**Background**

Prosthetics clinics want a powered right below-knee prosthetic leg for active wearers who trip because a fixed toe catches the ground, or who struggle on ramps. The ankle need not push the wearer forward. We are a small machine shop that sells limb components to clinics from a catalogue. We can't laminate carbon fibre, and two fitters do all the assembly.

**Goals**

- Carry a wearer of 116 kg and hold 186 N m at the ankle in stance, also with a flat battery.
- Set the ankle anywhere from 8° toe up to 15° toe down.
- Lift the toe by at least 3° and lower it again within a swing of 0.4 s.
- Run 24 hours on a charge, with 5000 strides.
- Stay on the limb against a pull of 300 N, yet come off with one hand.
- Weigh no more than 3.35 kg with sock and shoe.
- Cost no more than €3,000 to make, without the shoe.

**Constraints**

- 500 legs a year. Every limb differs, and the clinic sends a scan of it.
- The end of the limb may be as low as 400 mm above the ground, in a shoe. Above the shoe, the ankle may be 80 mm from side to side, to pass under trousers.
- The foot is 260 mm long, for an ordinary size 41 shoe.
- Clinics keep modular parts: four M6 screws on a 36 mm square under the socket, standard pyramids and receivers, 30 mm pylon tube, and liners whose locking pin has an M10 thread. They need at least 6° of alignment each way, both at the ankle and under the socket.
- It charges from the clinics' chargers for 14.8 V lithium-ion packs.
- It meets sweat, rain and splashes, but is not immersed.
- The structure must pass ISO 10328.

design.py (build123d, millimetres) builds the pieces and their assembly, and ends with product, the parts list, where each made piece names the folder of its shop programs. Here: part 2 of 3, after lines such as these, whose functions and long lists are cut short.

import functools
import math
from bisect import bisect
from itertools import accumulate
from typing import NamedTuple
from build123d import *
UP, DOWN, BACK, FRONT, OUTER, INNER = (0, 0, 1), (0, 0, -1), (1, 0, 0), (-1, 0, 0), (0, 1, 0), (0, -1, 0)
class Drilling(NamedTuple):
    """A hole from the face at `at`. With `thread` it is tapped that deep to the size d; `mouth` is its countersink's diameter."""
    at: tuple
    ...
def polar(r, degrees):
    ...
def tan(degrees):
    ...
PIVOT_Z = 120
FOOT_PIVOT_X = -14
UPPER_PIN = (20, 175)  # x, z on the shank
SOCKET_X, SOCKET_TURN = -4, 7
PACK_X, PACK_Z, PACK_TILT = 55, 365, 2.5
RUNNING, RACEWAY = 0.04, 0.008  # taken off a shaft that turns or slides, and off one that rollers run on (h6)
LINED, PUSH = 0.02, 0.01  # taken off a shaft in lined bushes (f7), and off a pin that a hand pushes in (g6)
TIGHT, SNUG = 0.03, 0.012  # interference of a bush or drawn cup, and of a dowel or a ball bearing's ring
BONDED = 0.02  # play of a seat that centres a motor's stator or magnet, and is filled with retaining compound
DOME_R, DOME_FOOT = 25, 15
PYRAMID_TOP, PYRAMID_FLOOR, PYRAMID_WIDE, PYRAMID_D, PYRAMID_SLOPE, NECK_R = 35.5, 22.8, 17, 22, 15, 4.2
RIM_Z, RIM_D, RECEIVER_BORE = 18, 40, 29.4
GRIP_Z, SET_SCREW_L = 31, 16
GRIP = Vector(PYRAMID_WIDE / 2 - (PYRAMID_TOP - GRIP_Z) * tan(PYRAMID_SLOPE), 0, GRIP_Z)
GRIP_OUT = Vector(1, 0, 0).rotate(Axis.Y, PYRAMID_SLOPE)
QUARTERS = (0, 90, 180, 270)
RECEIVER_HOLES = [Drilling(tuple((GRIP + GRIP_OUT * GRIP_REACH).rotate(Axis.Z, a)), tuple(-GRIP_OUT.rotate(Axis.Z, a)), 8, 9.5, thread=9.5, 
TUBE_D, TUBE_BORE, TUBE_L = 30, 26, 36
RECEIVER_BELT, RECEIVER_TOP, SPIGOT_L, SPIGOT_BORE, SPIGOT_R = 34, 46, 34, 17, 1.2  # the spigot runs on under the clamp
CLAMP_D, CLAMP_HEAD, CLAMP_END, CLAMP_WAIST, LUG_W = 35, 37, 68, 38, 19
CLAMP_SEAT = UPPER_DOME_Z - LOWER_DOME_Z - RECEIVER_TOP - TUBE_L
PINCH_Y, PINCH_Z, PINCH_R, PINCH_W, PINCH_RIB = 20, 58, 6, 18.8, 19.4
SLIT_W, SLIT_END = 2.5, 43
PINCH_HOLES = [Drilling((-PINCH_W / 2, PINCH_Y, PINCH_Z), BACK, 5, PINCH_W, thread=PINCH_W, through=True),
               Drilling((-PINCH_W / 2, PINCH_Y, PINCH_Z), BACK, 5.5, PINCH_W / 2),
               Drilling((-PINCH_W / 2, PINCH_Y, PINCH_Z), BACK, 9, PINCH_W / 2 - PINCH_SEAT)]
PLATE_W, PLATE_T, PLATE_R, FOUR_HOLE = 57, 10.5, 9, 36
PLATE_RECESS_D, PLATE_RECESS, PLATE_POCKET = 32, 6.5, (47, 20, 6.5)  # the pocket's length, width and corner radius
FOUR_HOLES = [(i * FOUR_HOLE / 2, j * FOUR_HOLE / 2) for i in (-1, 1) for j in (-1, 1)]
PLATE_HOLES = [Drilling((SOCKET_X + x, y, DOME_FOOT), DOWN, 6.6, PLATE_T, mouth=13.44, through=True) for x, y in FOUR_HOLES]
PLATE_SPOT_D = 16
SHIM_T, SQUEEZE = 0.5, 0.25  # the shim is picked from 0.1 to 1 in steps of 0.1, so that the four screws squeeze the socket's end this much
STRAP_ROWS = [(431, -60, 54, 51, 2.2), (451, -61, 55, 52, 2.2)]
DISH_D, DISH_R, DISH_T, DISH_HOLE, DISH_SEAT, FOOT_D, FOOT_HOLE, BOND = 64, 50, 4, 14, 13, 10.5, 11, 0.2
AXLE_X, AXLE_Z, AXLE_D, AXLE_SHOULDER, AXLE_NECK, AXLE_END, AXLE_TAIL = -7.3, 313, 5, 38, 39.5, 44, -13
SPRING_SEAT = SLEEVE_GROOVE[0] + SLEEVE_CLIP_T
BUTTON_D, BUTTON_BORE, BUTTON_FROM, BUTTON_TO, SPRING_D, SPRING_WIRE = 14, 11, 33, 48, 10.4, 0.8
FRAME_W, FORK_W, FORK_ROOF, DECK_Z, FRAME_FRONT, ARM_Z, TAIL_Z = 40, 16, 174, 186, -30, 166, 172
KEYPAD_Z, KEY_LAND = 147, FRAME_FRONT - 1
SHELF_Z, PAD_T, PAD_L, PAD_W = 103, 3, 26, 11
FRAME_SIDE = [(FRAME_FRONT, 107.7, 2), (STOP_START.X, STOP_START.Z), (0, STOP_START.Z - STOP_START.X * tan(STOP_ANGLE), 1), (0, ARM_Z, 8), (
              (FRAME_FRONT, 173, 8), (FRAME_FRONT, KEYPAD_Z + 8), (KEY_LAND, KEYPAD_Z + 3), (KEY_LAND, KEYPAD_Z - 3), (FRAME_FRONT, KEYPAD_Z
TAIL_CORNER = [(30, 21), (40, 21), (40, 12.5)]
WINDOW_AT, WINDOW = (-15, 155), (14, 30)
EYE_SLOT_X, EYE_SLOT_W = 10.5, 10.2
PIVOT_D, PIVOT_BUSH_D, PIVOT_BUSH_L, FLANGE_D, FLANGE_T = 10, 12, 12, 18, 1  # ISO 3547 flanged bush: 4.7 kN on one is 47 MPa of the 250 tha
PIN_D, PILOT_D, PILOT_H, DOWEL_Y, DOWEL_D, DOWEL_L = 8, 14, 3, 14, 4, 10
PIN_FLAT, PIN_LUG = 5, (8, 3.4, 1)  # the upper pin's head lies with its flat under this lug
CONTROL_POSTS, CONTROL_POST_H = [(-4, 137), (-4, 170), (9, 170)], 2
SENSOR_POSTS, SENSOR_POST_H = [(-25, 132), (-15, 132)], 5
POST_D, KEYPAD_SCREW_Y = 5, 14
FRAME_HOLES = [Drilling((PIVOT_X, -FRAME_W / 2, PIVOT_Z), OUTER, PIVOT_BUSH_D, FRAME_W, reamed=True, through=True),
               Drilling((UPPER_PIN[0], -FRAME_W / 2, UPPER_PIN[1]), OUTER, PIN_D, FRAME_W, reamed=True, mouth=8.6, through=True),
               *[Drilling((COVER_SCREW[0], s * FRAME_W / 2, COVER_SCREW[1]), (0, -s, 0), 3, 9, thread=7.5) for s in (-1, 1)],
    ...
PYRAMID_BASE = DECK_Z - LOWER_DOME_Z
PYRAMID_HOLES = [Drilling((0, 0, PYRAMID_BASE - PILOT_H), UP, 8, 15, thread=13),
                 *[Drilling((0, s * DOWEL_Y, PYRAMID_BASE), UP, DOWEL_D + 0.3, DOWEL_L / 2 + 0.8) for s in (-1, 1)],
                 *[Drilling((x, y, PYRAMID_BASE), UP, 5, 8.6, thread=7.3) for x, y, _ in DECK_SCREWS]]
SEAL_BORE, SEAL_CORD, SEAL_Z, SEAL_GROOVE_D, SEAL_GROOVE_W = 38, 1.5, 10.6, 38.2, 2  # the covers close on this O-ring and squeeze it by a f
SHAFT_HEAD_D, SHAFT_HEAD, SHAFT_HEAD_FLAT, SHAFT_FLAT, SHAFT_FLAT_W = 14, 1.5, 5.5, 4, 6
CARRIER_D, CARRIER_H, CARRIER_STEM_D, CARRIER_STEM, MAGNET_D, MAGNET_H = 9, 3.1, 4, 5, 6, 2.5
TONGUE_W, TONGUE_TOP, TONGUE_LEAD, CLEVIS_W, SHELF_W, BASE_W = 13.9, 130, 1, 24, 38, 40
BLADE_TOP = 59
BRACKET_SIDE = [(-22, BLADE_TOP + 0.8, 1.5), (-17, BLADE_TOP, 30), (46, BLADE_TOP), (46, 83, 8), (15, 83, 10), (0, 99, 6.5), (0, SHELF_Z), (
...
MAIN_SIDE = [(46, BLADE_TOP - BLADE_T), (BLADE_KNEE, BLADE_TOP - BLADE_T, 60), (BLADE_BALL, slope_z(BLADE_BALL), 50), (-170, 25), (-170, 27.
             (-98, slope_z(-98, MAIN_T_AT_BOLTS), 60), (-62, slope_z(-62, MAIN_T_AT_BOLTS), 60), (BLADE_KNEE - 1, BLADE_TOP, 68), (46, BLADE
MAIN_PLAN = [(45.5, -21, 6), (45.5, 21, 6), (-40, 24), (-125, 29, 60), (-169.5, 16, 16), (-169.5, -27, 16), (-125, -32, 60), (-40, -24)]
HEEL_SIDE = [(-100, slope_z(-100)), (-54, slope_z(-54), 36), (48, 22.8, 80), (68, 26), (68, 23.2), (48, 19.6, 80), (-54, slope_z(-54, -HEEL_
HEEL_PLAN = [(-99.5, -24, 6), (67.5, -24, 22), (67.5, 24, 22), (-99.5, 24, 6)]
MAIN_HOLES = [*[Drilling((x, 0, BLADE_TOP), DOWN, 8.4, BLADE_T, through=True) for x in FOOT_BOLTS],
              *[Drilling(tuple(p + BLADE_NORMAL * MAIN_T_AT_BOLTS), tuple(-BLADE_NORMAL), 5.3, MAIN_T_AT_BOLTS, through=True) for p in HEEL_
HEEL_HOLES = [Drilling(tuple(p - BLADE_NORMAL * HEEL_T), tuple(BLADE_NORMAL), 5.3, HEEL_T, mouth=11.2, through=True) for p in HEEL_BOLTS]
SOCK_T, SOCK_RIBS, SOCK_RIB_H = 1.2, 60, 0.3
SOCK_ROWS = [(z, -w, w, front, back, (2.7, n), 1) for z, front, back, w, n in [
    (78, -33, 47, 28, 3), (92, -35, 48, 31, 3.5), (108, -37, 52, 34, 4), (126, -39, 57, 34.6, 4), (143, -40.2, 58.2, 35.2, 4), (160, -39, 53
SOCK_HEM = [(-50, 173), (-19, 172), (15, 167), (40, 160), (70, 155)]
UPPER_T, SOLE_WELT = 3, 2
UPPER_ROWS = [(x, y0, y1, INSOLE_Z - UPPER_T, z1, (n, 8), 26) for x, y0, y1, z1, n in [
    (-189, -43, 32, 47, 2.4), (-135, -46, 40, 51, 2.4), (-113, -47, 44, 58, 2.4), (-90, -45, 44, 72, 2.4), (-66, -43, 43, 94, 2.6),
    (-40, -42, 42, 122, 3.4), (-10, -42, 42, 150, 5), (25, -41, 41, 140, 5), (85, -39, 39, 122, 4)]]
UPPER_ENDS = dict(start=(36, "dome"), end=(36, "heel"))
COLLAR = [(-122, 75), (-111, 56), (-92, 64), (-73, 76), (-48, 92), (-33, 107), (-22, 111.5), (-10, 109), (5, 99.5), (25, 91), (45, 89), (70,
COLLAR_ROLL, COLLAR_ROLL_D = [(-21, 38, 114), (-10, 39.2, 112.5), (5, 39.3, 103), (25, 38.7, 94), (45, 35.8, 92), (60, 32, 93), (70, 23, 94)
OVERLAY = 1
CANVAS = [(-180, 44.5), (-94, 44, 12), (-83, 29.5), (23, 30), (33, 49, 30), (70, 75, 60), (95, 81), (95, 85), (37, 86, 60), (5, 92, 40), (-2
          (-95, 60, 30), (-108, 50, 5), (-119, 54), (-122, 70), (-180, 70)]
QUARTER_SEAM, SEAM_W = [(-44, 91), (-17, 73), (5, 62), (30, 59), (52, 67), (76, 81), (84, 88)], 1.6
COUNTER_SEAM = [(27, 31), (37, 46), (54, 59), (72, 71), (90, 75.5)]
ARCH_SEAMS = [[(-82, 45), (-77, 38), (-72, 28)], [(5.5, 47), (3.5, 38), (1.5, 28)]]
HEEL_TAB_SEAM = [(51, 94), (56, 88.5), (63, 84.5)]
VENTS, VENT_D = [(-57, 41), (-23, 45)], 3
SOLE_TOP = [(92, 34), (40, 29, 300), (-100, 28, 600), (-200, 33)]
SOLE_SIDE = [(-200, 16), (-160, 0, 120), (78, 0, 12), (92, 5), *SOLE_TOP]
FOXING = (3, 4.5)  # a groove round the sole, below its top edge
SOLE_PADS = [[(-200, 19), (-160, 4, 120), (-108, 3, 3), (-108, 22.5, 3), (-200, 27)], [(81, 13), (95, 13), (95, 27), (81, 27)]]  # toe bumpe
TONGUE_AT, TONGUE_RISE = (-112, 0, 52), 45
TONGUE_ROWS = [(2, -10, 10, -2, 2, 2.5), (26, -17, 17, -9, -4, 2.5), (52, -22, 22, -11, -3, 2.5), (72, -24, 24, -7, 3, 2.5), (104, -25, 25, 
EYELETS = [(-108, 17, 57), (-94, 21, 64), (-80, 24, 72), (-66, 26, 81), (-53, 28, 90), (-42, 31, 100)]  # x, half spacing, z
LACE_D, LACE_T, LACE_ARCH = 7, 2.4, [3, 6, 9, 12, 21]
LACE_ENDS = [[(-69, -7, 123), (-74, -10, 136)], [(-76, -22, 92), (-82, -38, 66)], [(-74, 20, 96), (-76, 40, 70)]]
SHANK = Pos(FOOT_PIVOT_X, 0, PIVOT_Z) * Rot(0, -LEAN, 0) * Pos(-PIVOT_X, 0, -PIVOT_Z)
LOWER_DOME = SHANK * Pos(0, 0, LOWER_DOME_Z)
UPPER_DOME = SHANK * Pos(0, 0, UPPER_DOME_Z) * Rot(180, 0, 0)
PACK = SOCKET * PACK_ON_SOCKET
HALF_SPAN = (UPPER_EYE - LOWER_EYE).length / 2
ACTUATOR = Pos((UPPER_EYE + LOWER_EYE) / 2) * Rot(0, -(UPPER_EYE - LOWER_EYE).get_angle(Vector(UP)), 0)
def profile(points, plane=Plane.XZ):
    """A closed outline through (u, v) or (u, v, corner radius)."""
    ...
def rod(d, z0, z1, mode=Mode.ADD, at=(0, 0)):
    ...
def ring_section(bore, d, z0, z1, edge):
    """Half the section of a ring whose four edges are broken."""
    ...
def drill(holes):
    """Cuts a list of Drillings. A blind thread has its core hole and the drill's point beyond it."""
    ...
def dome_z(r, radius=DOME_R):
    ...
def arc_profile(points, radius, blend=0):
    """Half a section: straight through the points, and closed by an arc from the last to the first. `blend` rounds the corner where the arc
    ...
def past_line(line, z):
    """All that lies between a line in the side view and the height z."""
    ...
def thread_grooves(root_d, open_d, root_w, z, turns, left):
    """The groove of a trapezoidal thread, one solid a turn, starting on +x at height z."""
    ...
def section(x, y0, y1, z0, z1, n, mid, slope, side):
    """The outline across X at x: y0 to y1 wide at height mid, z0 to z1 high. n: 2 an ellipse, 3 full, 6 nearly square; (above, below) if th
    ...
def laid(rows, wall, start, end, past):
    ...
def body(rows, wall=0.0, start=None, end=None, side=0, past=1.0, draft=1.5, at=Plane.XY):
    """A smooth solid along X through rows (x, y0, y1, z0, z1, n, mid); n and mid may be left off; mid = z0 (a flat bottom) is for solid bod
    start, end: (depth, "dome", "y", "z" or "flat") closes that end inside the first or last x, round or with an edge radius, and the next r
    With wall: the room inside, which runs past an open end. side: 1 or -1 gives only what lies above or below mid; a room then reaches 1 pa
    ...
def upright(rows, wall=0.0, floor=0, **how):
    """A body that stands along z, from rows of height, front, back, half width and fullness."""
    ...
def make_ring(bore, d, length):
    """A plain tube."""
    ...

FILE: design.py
def make_bearing_ring(inner):
    """A ring of a 6802. The row of balls goes with the outer ring, and runs in the inner one's groove."""
    with BuildPart() as ring:
        add(make_ring(*((BEARING_BORE, 17.9) if inner else (21.1, BEARING_D)), BEARING_W))
        with Locations((0, 0, BEARING_W / 2)):
            Torus((BEARING_BORE + BEARING_D) / 4, (BALL_D + RUNNING * inner) / 2, mode=Mode.SUBTRACT if inner else Mode.ADD)
    return ring.part


def make_button_spring():
    return make_ring(SPRING_D - 2 * SPRING_WIRE, SPRING_D, AXLE_SHOULDER - SPRING_SEAT)


# ---- Adapters and pylon

def pyramid_section(base):
    """Half the turned section of a dome and the stud on it; base runs from the axis out to the dome's foot."""
    r = PYRAMID_D / 2
    return arc_profile([(r, dome_z(r)), (r, PYRAMID_TOP - 0.8), (r - 0.8, PYRAMID_TOP), (0, PYRAMID_TOP), *base, (dome_z(DOME_FOOT), DOME_FOOT)], -DOME_R)


def pyramid_flats():
    half = lambda z: PYRAMID_WIDE / 2 - (PYRAMID_TOP - z) * tan(PYRAMID_SLOPE)
    over = PYRAMID_TOP + 1
    waste = profile([(half(PYRAMID_FLOOR), PYRAMID_FLOOR, NECK_R), (PYRAMID_D, PYRAMID_FLOOR), (PYRAMID_D, over), (half(over), over)])
    for angle in QUARTERS:
        extrude(waste.rotate(Axis.Z, angle), PYRAMID_D, both=True, mode=Mode.SUBTRACT)


def make_socket_plate():
    """Ti-6Al-4V, which sweat doesn't pit. It yields at 830 MPa: the neck sees 260 (540 with the screws slack) and a screw's tip presses 620."""
    face = DOME_FOOT - PLATE_T
    with BuildPart() as plate:
        revolve(pyramid_section([(0, DOME_FOOT)]), Axis.Z)
        pyramid_flats()
        with BuildSketch(Plane.XY.offset(face)):
            with Locations((SOCKET_X, 0)):
                RectangleRounded(PLATE_W, PLATE_W, PLATE_R)
        extrude(amount=PLATE_T)
        with BuildSketch(Plane.XY.offset(face)):
            with Locations((SOCKET_X, 0)):
                Circle(PLATE_RECESS_D / 2)
                for angle in (0, 90):
                    RectangleRounded(*PLATE_POCKET, rotation=angle)
        extrude(amount=PLATE_RECESS, mode=Mode.SUBTRACT)
        for hole in PLATE_HOLES:
            rod(PLATE_SPOT_D, DOME_FOOT, DOME_R, Mode.SUBTRACT, hole.at[:2])
        drill(PLATE_HOLES)
    return plate.part


def make_socket_shim():
    """It takes up what the socket's sintered end is off its height."""
    with BuildPart() as shim:
        with BuildSketch():
            RectangleRounded(PLATE_W, PLATE_W, PLATE_R)
            Circle(PLATE_RECESS_D / 2 + 0.2, mode=Mode.SUBTRACT)
            with Locations(*FOUR_HOLES):
                Circle(FOOT_HOLE / 2, mode=Mode.SUBTRACT)
        extrude(amount=SHIM_T)
    return shim.part


def make_ankle_pyramid():
    """17-4PH, aged at 480 C (H900). Its neck sees 470 MPa, of a fatigue limit of about 600."""
    pilot, foot, skirt, root = (PILOT_D - RUNNING) / 2, PYRAMID_BASE - PILOT_H, dome_z(DOME_FOOT), SEAL_GROOVE_D / 2
    low, high = SEAL_Z - SEAL_GROOVE_W / 2, SEAL_Z + SEAL_GROOVE_W / 2
    with BuildPart() as pyramid:
        revolve(pyramid_section([(0, foot), (pilot - 0.5, foot), (pilot, foot + 0.5), (pilot, PYRAMID_BASE), (skirt, PYRAMID_BASE), (skirt, low), (root, low), (root, high), (skirt, high)]), Axis.Z)
        pyramid_flats()
        drill(PYRAMID_HOLES)
    return pyramid.part


def receiver_r(z):
    return RIM_D / 2 + (z - RIM_Z) * tan(PYRAMID_SLOPE)


def receiver_section(rest):
    """Half the section of a receiver: its hollow seat and rim, then `rest` up the outside and back down the inside."""
    bore = RECEIVER_BORE / 2
    return arc_profile([(dome_z(RIM_Z), RIM_Z), (RIM_D / 2, RIM_Z), *rest, (bore, PYRAMID_TOP + 1.5), (bore, dome_z(bore))], DOME_R)


def make_lower_receiver():
    spigot, end, belt = TUBE_BORE / 2 - 0.05, RECEIVER_TOP + SPIGOT_L, receiver_r(RECEIVER_BELT)
    shoulder, throat, root = (belt, RECEIVER_BELT + 2), (TUBE_D / 2, RECEIVER_TOP - 2.5), (spigot, RECEIVER_TOP)
    with BuildPart() as receiver:
        revolve(receiver_section([(belt, RECEIVER_BELT), shoulder, throat, (TUBE_D / 2, RECEIVER_TOP), root, (spigot, end - 0.6), (spigot - 0.6, end),
                                  (SPIGOT_BORE / 2, end), (SPIGOT_BORE / 2, PYRAMID_TOP + 3.5)]), Axis.Z)
        for (r, z), radius in ((shoulder, 3), (throat, 5), (root, SPIGOT_R)):
            fillet(receiver.edges().filter_by(GeomType.CIRCLE).sort_by_distance((0, r, z))[0], radius)
        drill(RECEIVER_HOLES)
    return receiver.part


def make_pylon_tube():
    with BuildPart() as tube:
        revolve(ring_section(TUBE_BORE, TUBE_D, 0, TUBE_L, 0.7), Axis.Z)
    return tube.part


def clamp_section():
    r, bore = CLAMP_D / 2, TUBE_D / 2
    return receiver_section([(receiver_r(CLAMP_HEAD), CLAMP_HEAD), (r, CLAMP_HEAD), (r, CLAMP_END), (bore + 0.6, CLAMP_END), (bore, CLAMP_END - 0.6),
                             (bore, CLAMP_SEAT), (TUBE_BORE / 2 - 1, CLAMP_SEAT), (TUBE_BORE / 2 - 1, PYRAMID_TOP + 3)])


def make_tube_clamp():
    with BuildPart() as clamp:
        revolve(clamp_section(), Axis.Z)
        fillet(clamp.edges().filter_by(GeomType.CIRCLE).sort_by(SortBy.RADIUS)[-1], 2.5)
        with BuildSketch(Plane.XY.offset(RIM_Z)) as flutes:  # they leave a lug round each set screw
            Circle(CLAMP_D)
            Circle(CLAMP_WAIST / 2, mode=Mode.SUBTRACT)
            for angle in (0, 90):
                Rectangle(3 * CLAMP_D, LUG_W, rotation=angle, mode=Mode.SUBTRACT)
            fillet(flutes.vertices().sort_by_distance((0, 0, 0))[:8], 3.2)
        extrude(amount=CLAMP_HEAD - RIM_Z, mode=Mode.SUBTRACT)
        with BuildSketch(Plane.XY.offset(CLAMP_HEAD)) as barrel:
            Circle(CLAMP_D / 2)
            Rectangle(PINCH_W, PINCH_Y + PINCH_R, align=(Align.CENTER, Align.MIN))
            fillet(barrel.vertices().filter_by_position(Axis.Y, 5, CLAMP_D / 2), 5.2)
            Circle(TUBE_D / 2 + 1, mode=Mode.SUBTRACT)
        extrude(amount=CLAMP_END - CLAMP_HEAD)
        crest = PINCH_Y + PINCH_R
        extrude(profile([(PINCH_RIB, CLAMP_HEAD, 3.2), (PINCH_RIB, PINCH_Z - 10, 4.2), (crest - 0.2, PINCH_Z - 3, 5), (crest - 0.2, PINCH_Z + 3, 5), (PINCH_RIB, CLAMP_END),
                         (crest + 4, CLAMP_END), (crest + 4, CLAMP_HEAD)], Plane.YZ), PINCH_W, both=True, mode=Mode.SUBTRACT)
        with BuildSketch(Plane.XZ):
            with Locations((0, CLAMP_END)):
                SlotOverall(2 * (CLAMP_END - SLIT_END), SLIT_W, rotation=90)
        extrude(amount=-crest, mode=Mode.SUBTRACT)
        drill(RECEIVER_HOLES + PINCH_HOLES)
    return clamp.part


# ---- Ankle joint

def make_frame():
    with BuildPart() as frame:
        extrude(profile(FRAME_SIDE), FRAME_W / 2, both=True)
        for posts, height in ((CONTROL_POSTS, FRAME_W / 2 + CONTROL_POST_H), (SENSOR_POSTS, -FRAME_W / 2 - SENSOR_POST_H)):
            with BuildSketch(Plane.XZ):
                with Locations(*posts):
                    Circle(POST_D / 2)
            extrude(amount=height)
        with BuildSketch(Plane.XZ):
            with Locations((UPPER_PIN[0], UPPER_PIN[1] + PIN_FLAT + 0.15)):
                RectangleRounded(*PIN_LUG, align=(Align.CENTER, Align.MIN))
        extrude(amount=FRAME_W / 2 + CONTROL_POST_H)
        with BuildSketch(Plane.XZ):  # the leads pass through this window
            with Locations(WINDOW_AT):
                RectangleRounded(*WINDOW, 5.5)
        extrude(amount=FRAME_W, both=True, mode=Mode.SUBTRACT)
        with BuildSketch(Plane.XY.offset(FORK_ROOF)):
            with Locations((FRAME_FRONT, 0)):
                SlotCenterToCenter(-2 * FRAME_FRONT, FORK_W)
        extrude(amount=-FORK_ROOF, mode=Mode.SUBTRACT)
        with BuildSketch(Plane.XY.offset(ARM_Z)):
            with Locations((EYE_SLOT_X, 0)):
                RectangleRounded(FRAME_W, EYE_SLOT_W, 3.2, align=(Align.MIN, Align.CENTER))
        extrude(amount=DECK_Z - ARM_Z, mode=Mode.SUBTRACT)
        for side in (-1, 1):
            extrude(profile([(x, side * y) for x, y in TAIL_CORNER], Plane.XY), DECK_Z, mode=Mode.SUBTRACT)
        drill(FRAME_HOLES)
    return frame.part


def make_foot_bracket():
    flank = [(width / 2, z) for low, high, width in BRACKET_STEPS for z in (low, high)] + [(TONGUE_W / 2 - TONGUE_LEAD, TONGUE_TOP)]
    with BuildPart() as bracket:
        extrude(profile(BRACKET_SIDE), BASE_W / 2, both=True)
        extrude(profile(flank + [(-y, z) for y, z in flank[::-1]], Plane.YZ), 50, both=True, mode=Mode.INTERSECT)
        with BuildSketch(Plane.YZ.offset(CLEVIS_X)):
            with Locations((0, CLEVIS_FLOOR)):
                RectangleRounded(EYE_SLOT_W, BASE_W, 3.2, align=(Align.CENTER, Align.MIN))
        extrude(amount=BASE_W, mode=Mode.SUBTRACT)
        drill(BRACKET_HOLES)
    return bracket.part


def headed_section(d, head_d, head, tail):
    """Half the section of a ground pin whose head ends at z = 0, with a relief for the wheel; `tail` finishes it."""
    r = d / 2
    return profile([(0, -head), (head_d / 2 - 0.4, -head), (head_d / 2, 0.4 - head), (head_d / 2, 0), (r - 0.3, 0), (r - 0.3, 1), (r, 1), *tail(r)])


def head_flat(off):
    """Cuts a flat on the -x side of a pin's head."""
    with Locations((-off, 0, 0)):
        Box(off, 4 * off, off, align=(Align.MAX, Align.CENTER, Align.MAX), mode=Mode.SUBTRACT)


def make_pivot_shaft():
    """It turns in the frame's bushes. The bracket's set screw bears on its flat, and the flat on its head shows where that lies."""
    end = FRAME_W + 0.2
    with BuildPart() as shaft:
        revolve(headed_section(PIVOT_D - LINED, SHAFT_HEAD_D, SHAFT_HEAD, lambda r: [(r, end - 0.8), (r - 0.4, end), (0, end)]), Axis.Z)
        with Locations((-SHAFT_FLAT, 0, end - FRAME_W / 2)):
            Box(PIVOT_D, PIVOT_D, SHAFT_FLAT_W, align=(Align.MAX, Align.CENTER, Align.CENTER), mode=Mode.SUBTRACT)
        head_flat(SHAFT_HEAD_FLAT)
        r, floor = CARRIER_STEM_D / 2, end - CARRIER_STEM - 1
        revolve(profile([(0, end), (r, end), (r, floor), (0, floor - r * tan(20))]), Axis.Z, mode=Mode.SUBTRACT)
    return shaft.part


def make_magnet_carrier():
    """It holds a magnet whose poles lie across its diameter, so that the field turns with the foot. The angle read at neutral is stored at the final test."""
    stem = CARRIER_STEM_D / 2 - 0.03
    with BuildPart() as carrier:
        revolve(profile([(0, -CARRIER_STEM), (stem - 0.4, -CARRIER_STEM), (stem, 0.4 - CARRIER_STEM), (stem, 0), (CARRIER_D / 2, 0), (CARRIER_D / 2, CARRIER_H - 0.3),
                         (CARRIER_D / 2 - 0.3, CARRIER_H), (0, CARRIER_H)]), Axis.Z)
        rod(MAGNET_D + 0.1, CARRIER_H - MAGNET_H, CARRIER_H, Mode.SUBTRACT)
    return carrier.part


def make_pivot_bush():
    """Its flange lies inside the fork and takes the bracket's side thrust."""
    r, bore, end = (PIVOT_BUSH_D + TIGHT) / 2, PIVOT_D / 2, PIVOT_BUSH_L - FLANGE_T
    with BuildPart() as bush:
        revolve(profile([(bore, -FLANGE_T, FLANGE_T), (FLANGE_D / 2, -FLANGE_T), (FLANGE_D / 2, 0), (r, 0), (r, end - 0.8), (r - 0.3, end), (bore + 0.3, end), (bore, end - 0.3)]), Axis.Z)
    return bush.part


def make_pad(width, length, thickness):
    with BuildPart() as pad:
        with BuildSketch():
            RectangleRounded(width, length, 1.5)
        extrude(amount=thickness)
    return pad.part


def make_stop_pad():
    """The frame's cheek meets it with its land 1 degree past the driven range toe down, and with its front corner 1.7 degrees past it toe up."""
    return make_pad(PAD_L, PAD_W, PAD_T)


def clevis_pin_section(grip, head, groove):
    (a, b), end = groove, grip + PIN_TAIL
    return headed_section(PIN_D - PUSH, PIN_HEAD_D, head, lambda r: [(r, a), (3, a), (3, b), (r, b), (r, end - 0.5), (r - 0.5, end), (0, end)])


def make_upper_pin():
    """Its head and a clip keep it in, and the frame's lug keeps it from turning. The two upper cover screws go into its ends."""
    with BuildPart() as pin:
        revolve(clevis_pin_section(FRAME_W, PIN_TAIL, UPPER_PIN_GROOVE), Axis.Z)
        head_flat(PIN_FLAT)
        drill(UPPER_PIN_HOLES)
    return pin.part


def make_lower_pin():
    with BuildPart() as pin:
        revolve(clevis_pin_section(CLEVIS_W, PIN_HEAD, PIN_GROOVE), Axis.Z)
    return pin.part


# ---- Actuator

def screw_groove_z():
    """Where a screw's groove crosses +x, one turn beyond its tip: half a lead from the nut's groove."""
    z = LEAD / 2 - HALF_SPAN
    return z + LEAD * math.floor((-SCREW_L - 1 - z) / LEAD)


def eye_screw_section():
    r, bead, root = SCREW_D / 2 - 0.2, BEAD_D / 2, SCREW_ROOT / 2 - 0.1
    vent = [(0, VENT_END + VENT_BORE / 2 * tan(20)), (VENT_BORE / 2, VENT_END), (VENT_BORE / 2, -SCREW_L)]
    return arc_profile([(0, EYE_R), *vent, (root, -SCREW_L), (SCREW_D / 2, 1 - SCREW_L), (SCREW_D / 2, -THREAD_FROM), (root, -THREAD_FROM), (root, -CUFF_TO - BEAD_W),
                        (bead, -CUFF_TO - BEAD_W), (bead, -CUFF_TO), (r, -CUFF_TO), (r, -CUFF_FROM), (bead, -CUFF_FROM), (bead, BEAD_W - CUFF_FROM), (r, BEAD_W - CUFF_FROM),
                        (r, -dome_z(r, EYE_R))], -EYE_R, blend=EYE_NECK_R)


def eye_screw(left):
    """Its bore vents the room between the two screws' tips. 4.6 kN stress the neck to 110 MPa at the cross hole."""
    with BuildPart() as screw:
        revolve(eye_screw_section().rotate(Axis.Z, 20), Axis.Z)
        with Locations(*[(0, s * EYE_W, 0) for s in (-1, 1)]):
            Box(2 * EYE_R, EYE_W, 2 * EYE_R, mode=Mode.SUBTRACT)
        drill([*EYE_HOLES, VENT_HOLE])
        for groove in thread_grooves(SCREW_ROOT, SCREW_D + 0.4, SCREW_GROOVE, screw_groove_z(), math.ceil((0.7 - THREAD_FROM - screw_groove_z()) / LEAD), left):
            add(groove, mode=Mode.SUBTRACT, clean=False)
    return screw.part


def make_upper_screw():
    return eye_screw(left=False)


def make_lower_screw():
    return eye_screw(left=True)

def rotor_nut_section():
    journal, seat, bore, relief = (BEARING_BORE + SNUG) / 2, (ROTOR_BORE - BONDED) / 2, NUT_BORE / 2, NUT_ROOT / 2 + 0.1
    return profile([(relief, -NUT_END), (journal - 0.5, -NUT_END), (journal, 0.5 - NUT_END), (journal, -BEARING_AT), (seat - 0.3, -BEARING_AT), (seat, 0.3 - BEARING_AT), (seat, ROTOR_TO),
                    (seat + 0.4, ROTOR_TO), (seat + 0.4, BEARING_AT), (journal, BEARING_AT), (journal, NUT_END - 0.5), (journal - 0.5, NUT_END), (relief, NUT_END),
                    (bore, NUT_END - 0.8), (bore, NUT_RELIEF), (relief, NUT_RELIEF), (relief, -NUT_RELIEF), (bore, -NUT_RELIEF), (bore, 0.8 - NUT_END)])


def make_rotor_nut():
    """The rotor's shaft: right-hand thread above, left-hand below. The stance load passes through it from screw to screw.
    A metered 0.15 g of lithium grease with MoS2, NLGI 2, is brushed onto each screw; the relief between the threads stays empty."""
    turns = math.ceil((NUT_END - NUT_RELIEF) / LEAD) + 1
    with BuildPart() as nut:
        revolve(rotor_nut_section().rotate(Axis.Z, 20), Axis.Z)
        for z, left in ((NUT_RELIEF - LEAD, False), (LEAD - NUT_RELIEF - turns * LEAD, True)):
            for groove in thread_grooves(NUT_ROOT, NUT_BORE - 0.4, NUT_GROOVE, z, turns, left):
                add(groove, mode=Mode.SUBTRACT, clean=False)
    return nut.part


def nose(side):
    """The beaded spigot for a bellows, from its root to its bore."""
    r = NOSE_D / 2
    return [(u, side * v) for u, v in [(r, CASE_END), (r, CASE_END + 2), (r + 0.4, CASE_END + 2), (r + 0.4, NOSE_END - 0.4), (r, NOSE_END), (NOSE_BORE / 2, NOSE_END)]]


def make_motor_case():
    r, thread, seat, floor = CASE_D / 2, CASE_THREAD / 2, (BEARING_D - SNUG) / 2, BEARING_AT + BEARING_W
    bore, rim, roof, relief = STATOR_SEAT / 2, STATOR_D / 2 - STATOR_RIM, STATOR_TO + COIL_ROOM, CASE_THREAD_END + CASE_RELIEF
    with BuildPart() as case:
        revolve(profile([(thread, CASE_MOUTH), (r, CASE_MOUTH), (r, CASE_END - 0.5), (r - 0.5, CASE_END), *nose(1), (NOSE_BORE / 2, floor), (seat, floor), (seat, roof + 0.3),
                         (seat + 0.3, roof), (rim - COIL_ROOM, roof), (rim, STATOR_TO), (bore, STATOR_TO), (bore, relief), (thread + 0.1, relief),
                         (thread + 0.1, CASE_THREAD_END), (thread, CASE_THREAD_END)]), Axis.Z)
        drill(CASE_HOLES)
    return case.part


def make_motor_cap():
    r, thread, seat, pilot, floor = CASE_D / 2, CASE_THREAD / 2, BEARING_D / 2, CAP_PILOT / 2, -BEARING_AT - BEARING_W - WAVE_GAP
    top, rim, relief = STATOR_FROM - 0.2, pilot - STATOR_RIM, CASE_MOUTH + CASE_RELIEF
    well = top - COIL_ROOM
    with BuildPart() as cap:
        revolve(profile([(r, CASE_MOUTH), (r, 0.5 - CASE_END), (r - 0.5, -CASE_END), *nose(-1), (NOSE_BORE / 2, floor), (seat, floor), (seat, well - 0.5), (seat + 0.5, well),
                         (rim - COIL_ROOM, well), (rim, top), (pilot - 0.3, top), (pilot, top - 0.3), (pilot, CASE_THREAD_END + 1), (thread, CASE_THREAD_END + 0.5),
                         (thread, relief), (thread - 0.6, relief), (thread - 0.6, CASE_MOUTH)]), Axis.Z)
        drill(SPANNER_HOLES)
    return cap.part


def make_torque_arm():
    """Its tongue slides between the frame's cheeks and keeps the stator from turning."""
    with BuildPart() as arm:
        with BuildSketch():
            Circle(CASE_D / 2)
            with Locations((-8, 0)):
                Rectangle(CASE_D, CASE_D, align=(Align.MIN, Align.CENTER), mode=Mode.SUBTRACT)
            RectangleRounded(ARM_REACH, FORK_W - 0.4, 3, align=(Align.MAX, Align.CENTER))
            Circle(NOSE_D / 2 + 1.3, mode=Mode.SUBTRACT)
            SlotCenterToCenter(-2 * LEAD_HOLE_X + 4, 5, mode=Mode.SUBTRACT)
            with Locations(*ARM_SCREWS):
                Circle(1.35, mode=Mode.SUBTRACT)
        extrude(amount=ARM_T)
    return arm.part


def make_eye_bush():
    """The mandrel that presses it in keeps its bore to size."""
    with BuildPart() as bush:
        revolve(ring_section(BUSH_BORE, BUSH_D + TIGHT, -EYE_W / 2, EYE_W / 2, 0.3), Axis.Z)
    return bush.part


def bellows_lines():
    """The inner and the outer line of a bellows, from the case's nose to the screw's cuff."""
    wide, narrow, start, end = NOSE_D / 2, SCREW_D / 2 - 0.2, NOSE_END + 0.5, HALF_SPAN - CUFF_TO - BEAD_W - 0.3
    folds = [(r, start + (end - start) * k / 5) for k, r in enumerate((wide + 0.5, 8.4, 10.2, 6.8, 8.8, BEAD_D / 2 + 0.1))]
    inner = [(wide - CUFF_GRIP, CASE_END), (wide - CUFF_GRIP, CASE_END + 2), (wide + 0.5, CASE_END + 2), *folds, (folds[-1][0], HALF_SPAN - CUFF_TO),
             (narrow - CUFF_GRIP, HALF_SPAN - CUFF_TO), (narrow - CUFF_GRIP, HALF_SPAN - CUFF_FROM)]
    outer = [(wide + 1.2, CASE_END), (wide + 1.2, start + 0.3), *[(r + 1.6 * BELLOWS_WALL, z) for r, z in folds[1:-1]], (folds[-1][0] + BELLOWS_WALL, end + 0.3), (folds[-1][0] + BELLOWS_WALL, HALF_SPAN - CUFF_TO + 0.5), (narrow + 1, HALF_SPAN - CUFF_FROM)]
    return inner, outer


def make_bellows():
    inner, outer = bellows_lines()
    with BuildPart() as bellows:
        revolve(profile(inner + outer[::-1]), Axis.Z)
    return bellows.part


# ---- Covers, keypad and boards

@functools.cache
def cover_body(side, wall=0.0):
    """The head over the frame, and the hump over the actuator."""
    return upright(HEAD_ROWS, wall, end=HEAD_CROWN, side=side).fuse(upright(HUMP_ROWS, wall, end=HUMP_CROWN, side=side))


def across(side, at, outline):
    """A round feature of a cover about an axis along y, from its outline of radius and distance from the seam."""
    with BuildPart() as feature:
        revolve(profile([(at[0] + r, side * y) for r, y in outline], Plane.XY.offset(at[1])), Axis((at[0], 0, at[1]), OUTER))
    return feature.part


def cover_bosses(side):
    r, limit = WELL_BOSS_D / 2, upright(HEAD_ROWS, COVER_WALL / 2, end=HEAD_CROWN, side=side)
    return [across(side, at, [(0, face), (r, face), (r + 20 * tan(taper), face + 20), (0, face + 20)]) & limit for (at, face), taper in zip(WELLS, (8, 1))]


def cover_wells(side):
    """The upper well has a dished mouth."""
    r, dish, out = WELL_D / 2, WELL_DISH_D / 2, FRAME_W / 2 + 22
    mouths = [(r + 0.1, WELL_DISH_Y), (dish, WELL_DISH_Y + 0.7), (dish + 1, out)], [(r + 0.4, out)]
    return [across(side, at, [(0, face - 0.5), (1.7, face - 0.5), (1.7, face + COVER_WALL), (r, face + COVER_WALL), *mouth, (0, out)]) for (at, face), mouth in zip(WELLS, mouths)]


def cover_notches():
    """Openings on the seam: the dome's and the keypad's."""
    with BuildPart() as notches:
        rod(2 * dome_z(DOME_FOOT) + 0.6, DECK_Z - 4, DECK_Z + 11)
        with BuildSketch(Plane((KEY_LAND, 0, KEYPAD_Z), UP, FRONT)):
            SlotOverall(KEYPAD_L - 2 * KEYPAD_GRIP, KEYPAD_W - 2 * KEYPAD_GRIP)
        extrude(amount=15)
    return notches.solids()


def under_hem(side):
    """All that lies below a cover's hem."""
    with BuildPart() as block:
        extrude(profile([*COVER_HEM, (COVER_HEM[-1][0], 60), (COVER_HEM[0][0], 60)]), 60, dir=(0, side, tan(HEM_LEAN)), both=True)
    return block.part


def cover(side, holes=()):
    with BuildPart() as half:
        add(cover_body(side))
        add(cover_body(side, COVER_WALL), mode=Mode.SUBTRACT)
        add(cover_bosses(side))
        for opening in [under_hem(side), *cover_wells(side), *cover_notches()]:
            add(opening, mode=Mode.SUBTRACT)
        split(bisect_by=Plane((0, side * SEAM_GAP / 2, 0), z_dir=(0, side, 0)))
        drill(holes)
    return half.part


def make_inner_cover():
    return cover(-1, PLUG_HOLES)


@functools.cache
def make_outer_cover():
    return cover(1)


def gasket(length):
    """The seam has three lengths, from the front: under the keypad, from there to the dome's O-ring."""
    seam = make_outer_cover().faces().filter_by(Plane.XZ).group_by(Axis.Y)[0].sort_by(Axis.X)[length]
    with BuildPart() as strip:
        extrude(Plane.XZ.offset(-SEAM_GAP / 2).to_local_coords(seam), GASKET_T, dir=UP)
    return strip.part


def make_front_gasket():
    return gasket(0)


def make_crown_gasket():
    return gasket(1)


def make_rear_gasket():
    return gasket(2)


def keypad_hollow():
    """The room for the switches and lamps, and a moat round each key's stem that leaves a thin web."""
    with BuildPart() as hollow:
        with BuildSketch():
            SlotOverall(KEYPAD_L - 2 * KEYPAD_WALL, KEYPAD_W - 2 * KEYPAD_WALL, rotation=90)
        extrude(amount=KEYPAD_ROOM)
        with BuildSketch():
            with GridLocations(0, KEY_PITCH, 1, 2):
                Circle(KEY_WEB_D / 2)
                Circle(KEY_STEM_D / 2, mode=Mode.SUBTRACT)
        extrude(amount=KEYPAD_H - KEY_WEB)
    return hollow.part


def make_keypad():
    """One skin of clear silicone, which plugs the covers' window; the lamps glow through it."""
    with BuildPart() as keypad:
        with BuildSketch():
            SlotOverall(KEYPAD_L, KEYPAD_W, rotation=90)
        extrude(amount=KEYPAD_H)
        with GridLocations(0, KEY_PITCH, 1, 2):
            rod(KEY_D, KEYPAD_H, KEY_TOP)
        fillet(keypad.edges().group_by(Axis.Z)[-1], 0.4)
        add(keypad_hollow(), mode=Mode.SUBTRACT)
    return keypad.part


def bare_board(outline, holes, d=2.2):
    with BuildPart() as board:
        extrude(profile(outline, Plane.XY), BOARD_T)
        for at in holes:
            rod(d, 0, BOARD_T, Mode.SUBTRACT, at)
    return board.part


def oblong(width, height, y=0):
    return [(i * width / 2, y + j * height / 2, 1.5) for i, j in ((-1, -1), (1, -1), (1, 1), (-1, 1))]


def make_control_board():
    return bare_board(CONTROL_OUTLINE, CONTROL_POSTS)


def make_sensor_board():
    return bare_board(SENSOR_OUTLINE, SENSOR_POSTS)


def make_key_board():
    return bare_board(oblong(*KEY_BOARD), [(s * KEYPAD_SCREW_Y, 0) for s in (-1, 1)])


def make_protection_board():
    return bare_board(oblong(*GUARD_BOARD, GUARD_Z), [(-y, z) for y, z in GUARD_POSTS], 2.4)


# ---- Foot

def blade(side, plan):
    with BuildPart() as leaf:
        extrude(profile(side), 40, both=True)
        extrude(profile(plan, Plane.XY), BLADE_TOP + 1, mode=Mode.INTERSECT)
    return leaf.part


def make_main_blade():
    """1500 N on the ball stress it to 370 MPa, and the 3360 N of ISO 10328 P5 to 820. Its tip gives 17 mm under 1230 N."""
    with BuildPart() as main:
        add(blade(MAIN_SIDE, MAIN_PLAN))
        drill(MAIN_HOLES)
        with BuildSketch():
            with Locations((TOE_SPLIT_END, TOE_SPLIT_Y)):
                SlotOverall(80, TOE_SPLIT_W, align=(Align.MAX, Align.CENTER))
        extrude(amount=BLADE_TOP, mode=Mode.SUBTRACT)
    return main.part


def make_heel_blade():
    """A heel strike of 1140 N stresses it to 300 MPa and bends it 7.5 mm; 3360 N stress it to 880, without the wedge."""
    with BuildPart() as heel:
        add(blade(HEEL_SIDE, HEEL_PLAN))
        drill(HEEL_HOLES)
    return heel.part


def blade_plate(length, width, thickness, holes, d):
    with BuildPart() as plate:
        with BuildSketch():
            RectangleRounded(length, width, 5)
            with Locations(*holes):
                Circle(d / 2, mode=Mode.SUBTRACT)
        extrude(amount=thickness)
    return plate.part


def make_pressure_plate():
    """It spreads the foot bolts' 20 kN each over the laminate: 32 MPa on average, and under 80 next to the heads."""
    return blade_plate(*PRESSURE_PLATE, [(x - sum(FOOT_BOLTS) / 2, 0) for x in FOOT_BOLTS], 8.4)


def make_nut_plate():
    """A pair of heel nuts turns on it; their 6 kN each press the laminate with about 80 MPa."""
    return blade_plate(*NUT_PLATE, [(0, s * HEEL_BOLT_Y) for s in (-1, 1)], 5.3)


def make_heel_wedge():
    """It fills the fork between the blades, and stiffens the heel."""
    with BuildPart() as wedge:
        extrude(profile([(WEDGE_FROM, 40), (WEDGE_TO, 35), (WEDGE_TO, 53), (WEDGE_FROM, 49)]), WEDGE_W / 2, both=True)
        for side in (MAIN_SIDE, HEEL_SIDE):
            extrude(profile(side), WEDGE_W, both=True, mode=Mode.SUBTRACT)
    return wedge.part


@functools.cache
def shell_body(wall=0.0):
    return body(SHELL_ROWS, wall, draft=0, **SHELL_ENDS)


@functools.cache
def shell_room():
    with BuildPart() as beds:
        for outline in (TOE_BED, HEEL_BED):
            extrude(profile(outline), 50, both=True)
        add([blade(MAIN_SIDE, MAIN_PLAN), blade(HEEL_SIDE, HEEL_PLAN)], mode=Mode.SUBTRACT)
    with BuildPart() as room:
        add(shell_body(SHELL_WALL))
        add(beds.part, mode=Mode.SUBTRACT)
    return room.part


def make_foot_shell():
    with BuildPart() as shell:
        add(shell_body())
        add(shell_room(), mode=Mode.SUBTRACT)
        split(bisect_by=Plane.XY.offset(SHELL_TOP), keep=Keep.BOTTOM)
    return shell.part


# ---- Battery pack

def pack_face(x, inset):
    with BuildSketch(Plane.YZ.offset(x)) as face:
        with Locations((0, PACK_H / 2)):
            RectangleRounded(PACK_W - 2 * inset, PACK_H - 2 * inset, PACK_R - inset)
    return face.sketch


def pack_body(inset):
    with BuildPart() as pack:
        extrude(pack_face(PACK_WALL, inset), 32, taper=DRAFT)
        back = [(x - inset, z) for x, z in PACK_BACK]
        extrude(profile([(0, back[0][1]), *back, (0, back[-1][1])]), PACK_W, both=True, mode=Mode.INTERSECT)
        rim = [e for e in pack.edges() if e.bounding_box().min.X > 2 * PACK_WALL and not (abs(e.center().Y) < 1 and 10 < e.center().Z < PACK_H - 10)]
        fillet(rim, PACK_EDGE - inset)
    return pack.part


def peg(y, z, x0, x1, d, taper):
    """A round feature along x, of diameter d at x0, that widens toward x1 by the angle taper."""
    return Solid.make_cone(d / 2, d / 2 + abs(x1 - x0) * tan(taper), abs(x1 - x0), Plane((x0, y, z), z_dir=(x1 - x0, 0, 0)))


def pack_room():
    """The room in the case: it leaves screw bosses, the board's posts and two cradles for the cells."""
    posts = [*[(y, z, PACK_WALL) for y, z in PACK_SCREWS], *[(y, z, GUARD_X) for y, z in GUARD_POSTS]]
    with BuildPart() as cradles:
        for side in (-1, 1):
            extrude(profile([(x, side * CRADLE_Y + y) for x, y in ((18, -0.5), (32, -0.7), (32, 0.7), (18, 0.5))], Plane.XY), PACK_H)
        with BuildSketch(Plane.XZ):
            with Locations(*[(CELL_X, z) for z in CELLS]):
                Polygon((7.6, -5.6), (20, -6), (20, 6), (7.6, 5.6), align=None)
                Circle(CELL_D / 2, mode=Mode.SUBTRACT)
        extrude(amount=PACK_W, both=True, mode=Mode.INTERSECT)
    with BuildPart() as room:
        add(pack_body(PACK_WALL))
        add([cradles.part, *[peg(y, z, x, 35, 5, 1) for y, z, x in posts]], mode=Mode.SUBTRACT)
        add([peg(y, z, x, x + (7 if x == PACK_WALL else 5.6), 1.8, -0.5) for y, z, x in posts])
    return room.part


def pack_ports():
    """The holes for the charger's plug and for the lead's grommet."""
    return [Solid.make_cylinder(CHARGE_D / 2, 30, Plane((*CHARGE_AT, 3), z_dir=DOWN)),
            Solid.make_cylinder(GROMMET_D / 2, 30, Plane((GROMMET_AT[0], PACK_W / 2 - 3, GROMMET_AT[1]), z_dir=OUTER))]


def thumb_lug(hollow=False):
    """A grip for lifting the pack off its holder once the strap is open. A ramp blends it into the pack's top."""
    wall, foot, radius = (PACK_WALL, PACK_H + 0.4, 1) if hollow else (0, PACK_H - THUMB_H, 3)
    top, outer, crest = PACK_H + THUMB_H - wall, THUMB_Y + THUMB_W / 2 - wall, THUMB_Y - THUMB_W / 2 + wall * tan(THUMB_SLOPE / 2)
    outline = [(outer, foot, radius), (outer, top, radius), (crest, top, THUMB_H - wall), (crest - (top - foot) / tan(THUMB_SLOPE), foot, radius)]
    with BuildPart() as lug:
        extrude(profile(outline, Plane.YZ.offset(PACK_WALL)), THUMB_L - wall, taper=1 if hollow else 2)
        fillet(lug.edges().group_by(Axis.X)[-1], 0.5 if hollow else 2)
    return lug.part


def pack_outside():
    with BuildPart() as outside:
        add([pack_body(0), thumb_lug()])
        for facet, z, (width, height, depth) in ((1, (PACK_BACK[1][1] + PACK_BACK[2][1]) / 2, PACK_PANEL), (2, PACK_SEAM_Z, PACK_SEAM)):
            (x0, z0), (x1, z1) = PACK_BACK[facet:facet + 2]
            with BuildSketch(Plane((x0 + (x1 - x0) * (z - z0) / (z1 - z0), 0, z), OUTER, (z0 - z1, 0, x1 - x0))):
                RectangleRounded(width, height, min(2, height / 3))
            extrude(amount=depth, taper=20, mode=Mode.SUBTRACT)
    return outside.part


def make_battery_case():
    with BuildPart() as case:
        add(pack_outside())
        add([pack_room(), thumb_lug(hollow=True)], mode=Mode.SUBTRACT)
        add(pack_ports(), mode=Mode.SUBTRACT)
    return case.part


def lid_pins():
    """The screws' holes, and the hollows of the two studs that key the pack to its holder."""
    return [*[peg(0, z, PACK_WALL, -0.5, STUD_D - 2.6, -3) for z in PACK_STUDS], *[peg(y, z, 0, PACK_WALL, 2.4, 1) for y, z in PACK_SCREWS]]


def make_battery_lid():
    with BuildPart() as lid:
        extrude(pack_face(PACK_WALL, PACK_WALL + 0.15), 0.8, taper=10)  # the lip that locates it in the case
        extrude(pack_face(PACK_WALL, PACK_WALL + 1.5), 0.8, mode=Mode.SUBTRACT)
        extrude(pack_face(PACK_WALL, 0), -PACK_WALL, taper=DRAFT)
        add([peg(0, z, 0, -PACK_WALL, STUD_D, -3) for z in PACK_STUDS])
        add(lid_pins(), mode=Mode.SUBTRACT)
    return lid.part


def make_battery_holder():
    inside, outside, lean = PACK_W / 2 + 0.2, PACK_W / 2 + 0.2 + PACK_WALL, HOLDER_LIP * tan(2)
    half = [(0, inside), (HOLDER_LIP, inside + lean, 0.6), (HOLDER_LIP, outside - lean, 0.6), (-PACK_WALL, outside)]
    with BuildPart() as holder:
        extrude(profile(half + [(x, -y, *r) for x, y, *r in half[::-1]], Plane.XY), PACK_H)
        extrude(profile([(-PACK_WALL, HOLDER_FROM), (0.5, HOLDER_FROM + 0.06), (HOLDER_LIP + 1, HOLDER_FROM + 4), (HOLDER_LIP + 1, HOLDER_TO - 4), (0.5, HOLDER_TO - 0.06), (-PACK_WALL, HOLDER_TO)]),
                PACK_W, both=True, mode=Mode.INTERSECT)
        add([peg(0, z, 0, -PACK_WALL, STUD_D + 0.3, -3) for z in PACK_STUDS], mode=Mode.SUBTRACT)
    return holder.part


def make_cell_link():
    with BuildPart() as link:
        with BuildSketch():
            RectangleRounded(TAB_W, CELL_PITCH + 2 * TAB_OVER, 1.5)
            RectangleRounded(TAB_W / 2 + TAIL_L, TAIL_W, 1, align=(Align.MAX, Align.CENTER))
        extrude(amount=TAB_T)
    return link.part


def make_cell_tab():
    return make_pad(TAB_W, TAB_L, TAB_T)


def make_cell_pad():
    return make_pad(*CELL_PAD)


def make_holder_pad():
    return make_pad(*HOLDER_PAD)


# ---- Bought parts

def hex_socket(across_flats, top, depth):
    with BuildSketch(Plane.XY.offset(top)) as hexagon:
        RegularPolygon(across_flats / 2, 6, major_radius=False)
    extrude(hexagon.sketch, -depth, mode=Mode.SUBTRACT)


def make_screw(d, length, head, key):
    """A screw from the outline of its head, which runs from the shank to the axis."""
    tip, top = min(0.12 * d, 0.6), head[-1][1]
    with BuildPart() as screw:
        revolve(profile([(0, -length), (d / 2 - tip, -length), (d / 2, tip - length), *head]), Axis.Z)
        if key:
            hex_socket(key, top, 0.45 * d)
        else:
            with Locations((0, 0, top)):
                for angle in (0, 90):
                    Box(d, 0.5, d, rotation=(0, 0, angle), mode=Mode.SUBTRACT)
    return screw.part


def make_cap_screw(d, length, head_d, key):
    return make_screw(d, length, [(d / 2, 0), (head_d / 2, 0), (head_d / 2, d, 0.1 * d), (0, d)], key)


def make_countersunk_screw(d, length, key):
    return make_screw(d, length, [(d / 2, -0.62 * d), (1.12 * d, 0), (0, 0)], key)


def make_pan_screw(d, length, head_d, head, key=0):
    return make_screw(d, length, [(d / 2, 0), (head_d / 2, 0), (head_d / 2, head, (0.85 if key else 0.55) * head), (0, head)], key)


def make_set_screw(d, length, key):
    return make_screw(d, length, [(d / 2, 0), (0, 0)], key)


def make_lock_nut():
    with BuildPart() as nut:
        with BuildSketch():
            RegularPolygon(4, 6, major_radius=False)
        extrude(amount=4.7)
        rod(7.5, 4.7, 6.2)
        rod(5, 0, 7, Mode.SUBTRACT)
    return nut.part


def make_dowel(d, length):
    with BuildPart() as dowel:
        rod(d, 0, length)
        chamfer(dowel.edges().filter_by(GeomType.CIRCLE), 0.2)
    return dowel.part


def make_e_clip(groove, d, thickness):
    with BuildPart() as clip:
        with BuildSketch():
            Circle(d / 2)
            Circle(groove / 2, mode=Mode.SUBTRACT)
            Rectangle(d, 0.85 * groove, align=(Align.MIN, Align.CENTER), mode=Mode.SUBTRACT)
        extrude(amount=thickness)
    return clip.part


def make_cover_seal():
    with BuildPart() as seal:
        Torus((SEAL_BORE + SEAL_CORD) / 2, SEAL_CORD / 2)
    return seal.part


def make_cell():
    with BuildPart() as cell:
        rod(CELL_D, 0, CELL_SHOULDER)
        chamfer(cell.edges().filter_by(GeomType.CIRCLE), 0.4)
        rod(CELL_BUTTON_D, CELL_SHOULDER, CELL_L)
    return cell.part


def make_stator():
    """Eight wound poles inside a ring of back iron."""
    with BuildPart() as stator:
        with BuildSketch():
            Circle(STATOR_D / 2)
            Circle(STATOR_BORE / 2, mode=Mode.SUBTRACT)
            with PolarLocations(STATOR_BORE / 2, 8, 22.5):
                Rectangle(8, 1.5, mode=Mode.SUBTRACT)
        extrude(amount=STATOR_TO - STATOR_FROM)
    return stator.part


def make_breather_patch():
    d, thickness = BREATHER_PATCH
    with BuildPart() as patch:
        rod(d, 0, thickness)
    return patch.part


def make_power_inlet():
    with BuildPart() as inlet:
        revolve(profile([(0, -8.5), (2.4, -8.5), (2.4, -6), (3, -6), (3, 0), (4, 0), (4, 1.5), (1.75, 1.5), (1.75, -7.5), (0, -7.5)]), Axis.Z)
    return inlet.part


def make_power_plug():
    """A moulded barrel plug whose boot bends toward the pylon."""
    r = PLUG_D / 2
    with BuildPart() as plug:
        revolve(profile([(0, -8.5), (1.75, -8.5, 0.4), (1.75, 0), (r, 0, 0.5), (r, PLUG_H, 6), (2.9, BOOT[0][2]), (0, BOOT[0][2])]), Axis.Z)
        with BuildLine() as bend:
            Spline(*BOOT, tangents=[UP, BOOT_OUT])
        with BuildSketch(Plane(BOOT[0])):
            Circle(2.5)
        sweep(path=bend.line)
    return plug.part


def make_ferrite():
    length, r = math.dist(FERRITE_FROM, FERRITE_TO) / 2, FERRITE_D / 2
    with BuildPart() as ferrite:
        revolve(profile([(LEAD_D / 2, -length), (2.8, -length), (r, 9 - length, 8), (r, length - 9, 8), (2.8, length), (LEAD_D / 2, length)]), Axis.Z)
    return ferrite.part


def make_grommet():
    r = GROMMET_D / 2
    with BuildPart() as grommet:
        revolve(profile([(LEAD_D / 2, -3.5), (r, -3.5), (r + 0.6, -PACK_WALL), (r, -PACK_WALL), (r, 0), (r + 1.5, 0), (r + 1.5, 1.5), (r - 0.3, 7), (LEAD_D / 2, 7)]), Axis.Z)
    return grommet.part


def make_lead_clip():
    with BuildPart() as clip:
        with BuildSketch(Plane.XZ):
            Rectangle(LEAD_CLIP[0], 1.1, align=(Align.CENTER, Align.MIN))
            with Locations((0, LEAD_CLIP[2] / 2)):
                Circle(LEAD_CLIP[2] / 2 - 0.2)
                Circle(LEAD_BUSH[0] / 2 + 0.05, mode=Mode.SUBTRACT)
                Rectangle(0.6, LEAD_CLIP[2], align=(Align.CENTER, Align.MIN), mode=Mode.SUBTRACT)
        extrude(amount=LEAD_CLIP[1] / 2, both=True)
    return clip.part


def girth(row, off, angles):
    """Points that stand off the socket's section at a row."""
    z, front, back, wide, n = row
    swell = lambda c: math.copysign(abs(c) ** (2 / n), c)
    return [((front + back) / 2 + ((back - front) / 2 + off) * swell(c), (wide + off) * swell(s)) for c, s in (polar(1, a) for a in angles)]


def strap_outline(row, off):
    """The way of the strap round the front of the socket and the back of the pack."""
    points = girth(row, off, range(80, 281, 20))
    back, half = PACK_X + (row[0] - PACK_Z) * tan(PACK_TILT) + PACK_BACK[2][0] + 0.2 + off, PACK_W / 2 - 1.2 + off
    with BuildSketch(Plane.XY.offset(row[0])) as outline:
        with BuildLine():
            Spline(*points)
            Polyline(points[-1], (back, -half), (back, half), points[0])
        make_face()
        fillet(outline.vertices().group_by(Axis.X)[-1], PACK_EDGE + off)
    return outline.sketch


def strap_tail_outline(row):
    """The end that is doubled back, and the tab that it is pulled by."""
    angles = range(165, 246, 16)
    under, over = girth(row, STRAP_T / 2, angles), girth(row, 2 * STRAP_T, angles)
    with BuildSketch(Plane.XY.offset(row[0])) as outline:
        with BuildLine():
            Spline(*under)
            Spline(*girth(row, 4 * STRAP_T, angles[:1]), *over[1:])
            Line(under[0], girth(row, 4 * STRAP_T, angles[:1])[0])
            Line(under[-1], over[-1])
        make_face()
    return outline.sketch


def make_strap():
    with BuildPart() as strap:
        loft([strap_outline(row, STRAP_T) for row in STRAP_ROWS])
        loft([strap_outline(row, 0) for row in STRAP_ROWS], mode=Mode.SUBTRACT)
        loft([strap_tail_outline(row) for row in STRAP_ROWS])
    return strap.part


def ribbed(outline):
    """A closed outline with the knit's ribs standing out of it."""
    dips = [outline @ ((k + 0.5) / SOCK_RIBS) for k in range(SOCK_RIBS)]
    return Wire([Edge.make_three_point_arc(a, (a + b) / 2 + (b - a).normalized().cross(Vector(BACK)) * SOCK_RIB_H, b) for a, b in zip(dips, dips[1:] + dips[:1])])


def make_sock():
    """The cuff and the part over the shell's mouth; the rest lies inside the shoe"""
    standing = dict(draft=0, at=Plane((0, 0, 0), UP, BACK))
    with BuildPart() as sock:
        add(SHANK * Solid.make_loft([standing["at"] * ribbed(section(*row, 0, 0)) for row in laid(SOCK_ROWS, 0, None, None, 0)]))
        with BuildSketch(Plane.XY.offset(SHELL_TOP)):
            with Locations((46, 0)):
                SlotOverall(50, 40)
        extrude(amount=SOCK_T)
        add(SHANK * body(SOCK_ROWS, SOCK_T, **standing), mode=Mode.SUBTRACT)
        add(SHANK * past_line(SOCK_HEM, 200), mode=Mode.SUBTRACT)
        split(bisect_by=Plane.XY.offset(SHELL_TOP))
    return sock.part


@functools.cache
def upper_body(wall=0.0):
    return body(UPPER_ROWS, wall, draft=0, **UPPER_ENDS)


def make_shoe_upper():
    with BuildPart() as relief:
        with BuildSketch(Plane.XZ):
            add(profile(CANVAS, Plane.XY))
            for seam, mode in [*[(s, Mode.SUBTRACT) for s in (QUARTER_SEAM, *ARCH_SEAMS)], *[(s, Mode.ADD) for s in (COUNTER_SEAM, HEEL_TAB_SEAM)]]:
                with BuildLine() as line:
                    Spline(*seam)
                trace(line.line, SEAM_W, mode)
        extrude(amount=60, both=True)
        with BuildSketch(Plane.XZ):  # the vents' eyelets
            with Locations(*VENTS):
                Circle(VENT_D)
        extrude(amount=60, mode=Mode.SUBTRACT)
        add(upper_body(OVERLAY), mode=Mode.SUBTRACT)
    with BuildPart() as upper:
        add(upper_body())
        for waste in (relief.part, upper_body(UPPER_T), past_line(COLLAR, 200)):
            add(waste, mode=Mode.SUBTRACT)
        drill([Drilling((x, -50, z), OUTER, VENT_D, 20, through=True) for x, z in VENTS])
    return upper.part


def make_shoe_collar():
    with BuildPart() as collar:
        with BuildLine() as rim:
            Spline(*COLLAR_ROLL, *[(x, -y, z) for x, y, z in COLLAR_ROLL[::-1]])
        with BuildSketch(Plane(rim.line @ 0, z_dir=rim.line % 0)):
            Circle(COLLAR_ROLL_D / 2)
        sweep(path=rim.line)
        with Locations(rim.line @ 0, rim.line @ 1):
            Sphere(COLLAR_ROLL_D / 2 + 0.1)
    return collar.part

def sole_block(welt):
    """The upper's plan, grown by a welt all round."""
    rows = laid(UPPER_ROWS, 0, UPPER_ENDS["start"], UPPER_ENDS["end"], 0)
    tip = lambda row, way: (row[0] + way * welt, (row[1] + row[2]) / 2)
    grown = lambda x: x + welt * (2 * (x - rows[0][0]) / (rows[-1][0] - rows[0][0]) - 1)
    with BuildPart() as block:
        with BuildSketch():
            with BuildLine():
                Spline(tip(rows[-1], 1), *[(grown(r[0]), r[2] + welt) for r in rows[-2:0:-1]], tip(rows[0], -1), *[(grown(r[0]), r[1] - welt) for r in rows[1:-1]], periodic=True)
            make_face()
        extrude(amount=50, both=True)
    return block.part


def make_shoe_sole():
    high, low = ([(x, z - down, *radius) for x, z, *radius in SOLE_TOP] for down in FOXING)
    with BuildPart() as groove:
        extrude(profile(high + low[::-1]), 60, both=True)
        add(sole_block(SOLE_WELT - OVERLAY), mode=Mode.SUBTRACT)
    with BuildPart() as pads:
        for outline in SOLE_PADS:
            extrude(profile(outline), 60, both=True)
        add(sole_block(SOLE_WELT + OVERLAY), mode=Mode.INTERSECT)
    with BuildPart() as sole:
        add(sole_block(SOLE_WELT))
        extrude(profile(SOLE_SIDE), 60, both=True, mode=Mode.INTERSECT)
        add(pads.part)
        for waste in (groove.part, upper_body()):
            add(waste, mode=Mode.SUBTRACT)
    return sole.part


def make_shoe_tongue():
    with BuildPart() as tongue:
        add(body(TONGUE_ROWS, end=(11, "dome"), draft=0, at=Plane(TONGUE_AT).rotated((0, -TONGUE_RISE, 0))))
    return tongue.part


def make_shoe_lace():
    """It crosses from eyelet to eyelet over the tongue; two ends hang from the knot, and a third stands up from it."""
    lift, strands = Vector(-1, 0, 1).normalized(), []
    for low, high, arch in zip(EYELETS, EYELETS[1:], LACE_ARCH):
        for side in (-1, 1):
            a, b = Vector(low[0], side * low[1], low[2]), Vector(high[0], -side * high[1], high[2])
            strands.append((a, (a + b) / 2 + lift * (arch + 2 + side), b))
    knot = strands[-1][1] + lift * 2
    with BuildPart() as lace:
        with Locations(knot):
            Sphere(LACE_D - 1)
        arcs = [Edge.make_three_point_arc(*points) for points in strands + [(knot, *end) for end in LACE_ENDS]]
        add([Solid.sweep(Face.make_rect(LACE_D, LACE_T, Plane(arc @ 0, arc.normal(), arc % 0)), arc) for arc in arcs])
    return lace.part


# ---- Places

def spot(frame, x=0.0, y=0.0, z=0.0):
    return list((frame * Pos(x, y, z)).position)


def way(frame, direction):
    return list((frame * Pos(*direction)).position - frame.position)


def facing(at, direction, x=None):
    """The place at a point whose z points along a direction."""
    return Plane(at, x_dir=x, z_dir=direction).location


def copies(name, count, first=1):
    return [f"{name}-{k}" for k in range(first, first + count)]


SET_SCREWS = [dome * Rot(0, 0, a) * facing(GRIP + GRIP_OUT * SET_SCREW_L, GRIP_OUT) for dome in (LOWER_DOME, UPPER_DOME) for a in QUARTERS]
SHAFT = facing((FOOT_PIVOT_X, -FRAME_W / 2 - 0.2, PIVOT_Z), OUTER, BACK)
EYE_PIN = SHANK * facing((UPPER_PIN[0], -FRAME_W / 2, UPPER_PIN[1]), OUTER, DOWN)
CARRIER = facing((FOOT_PIVOT_X, FRAME_W / 2, PIVOT_Z), OUTER, BACK)
CONTROL = SHANK * facing((0, -FRAME_W / 2 - CONTROL_POST_H, 0), INNER, BACK)
SENSOR = SHANK * facing((0, FRAME_W / 2 + SENSOR_POST_H + BOARD_T, 0), INNER, BACK)
KEYS = SHANK * facing((KEY_LAND, 0, KEYPAD_Z), FRONT, INNER)
GUARD = PACK * facing((GUARD_X, 0, 0), FRONT, INNER)
SEAM = SHANK * facing((0, SEAM_GAP / 2, 0), INNER, BACK)
SHAKER = SHANK * facing((-16, -FRAME_W / 2, 177), INNER, BACK)
LEAD_HOLE = ACTUATOR * Pos(LEAD_HOLE_X, 0, 0)
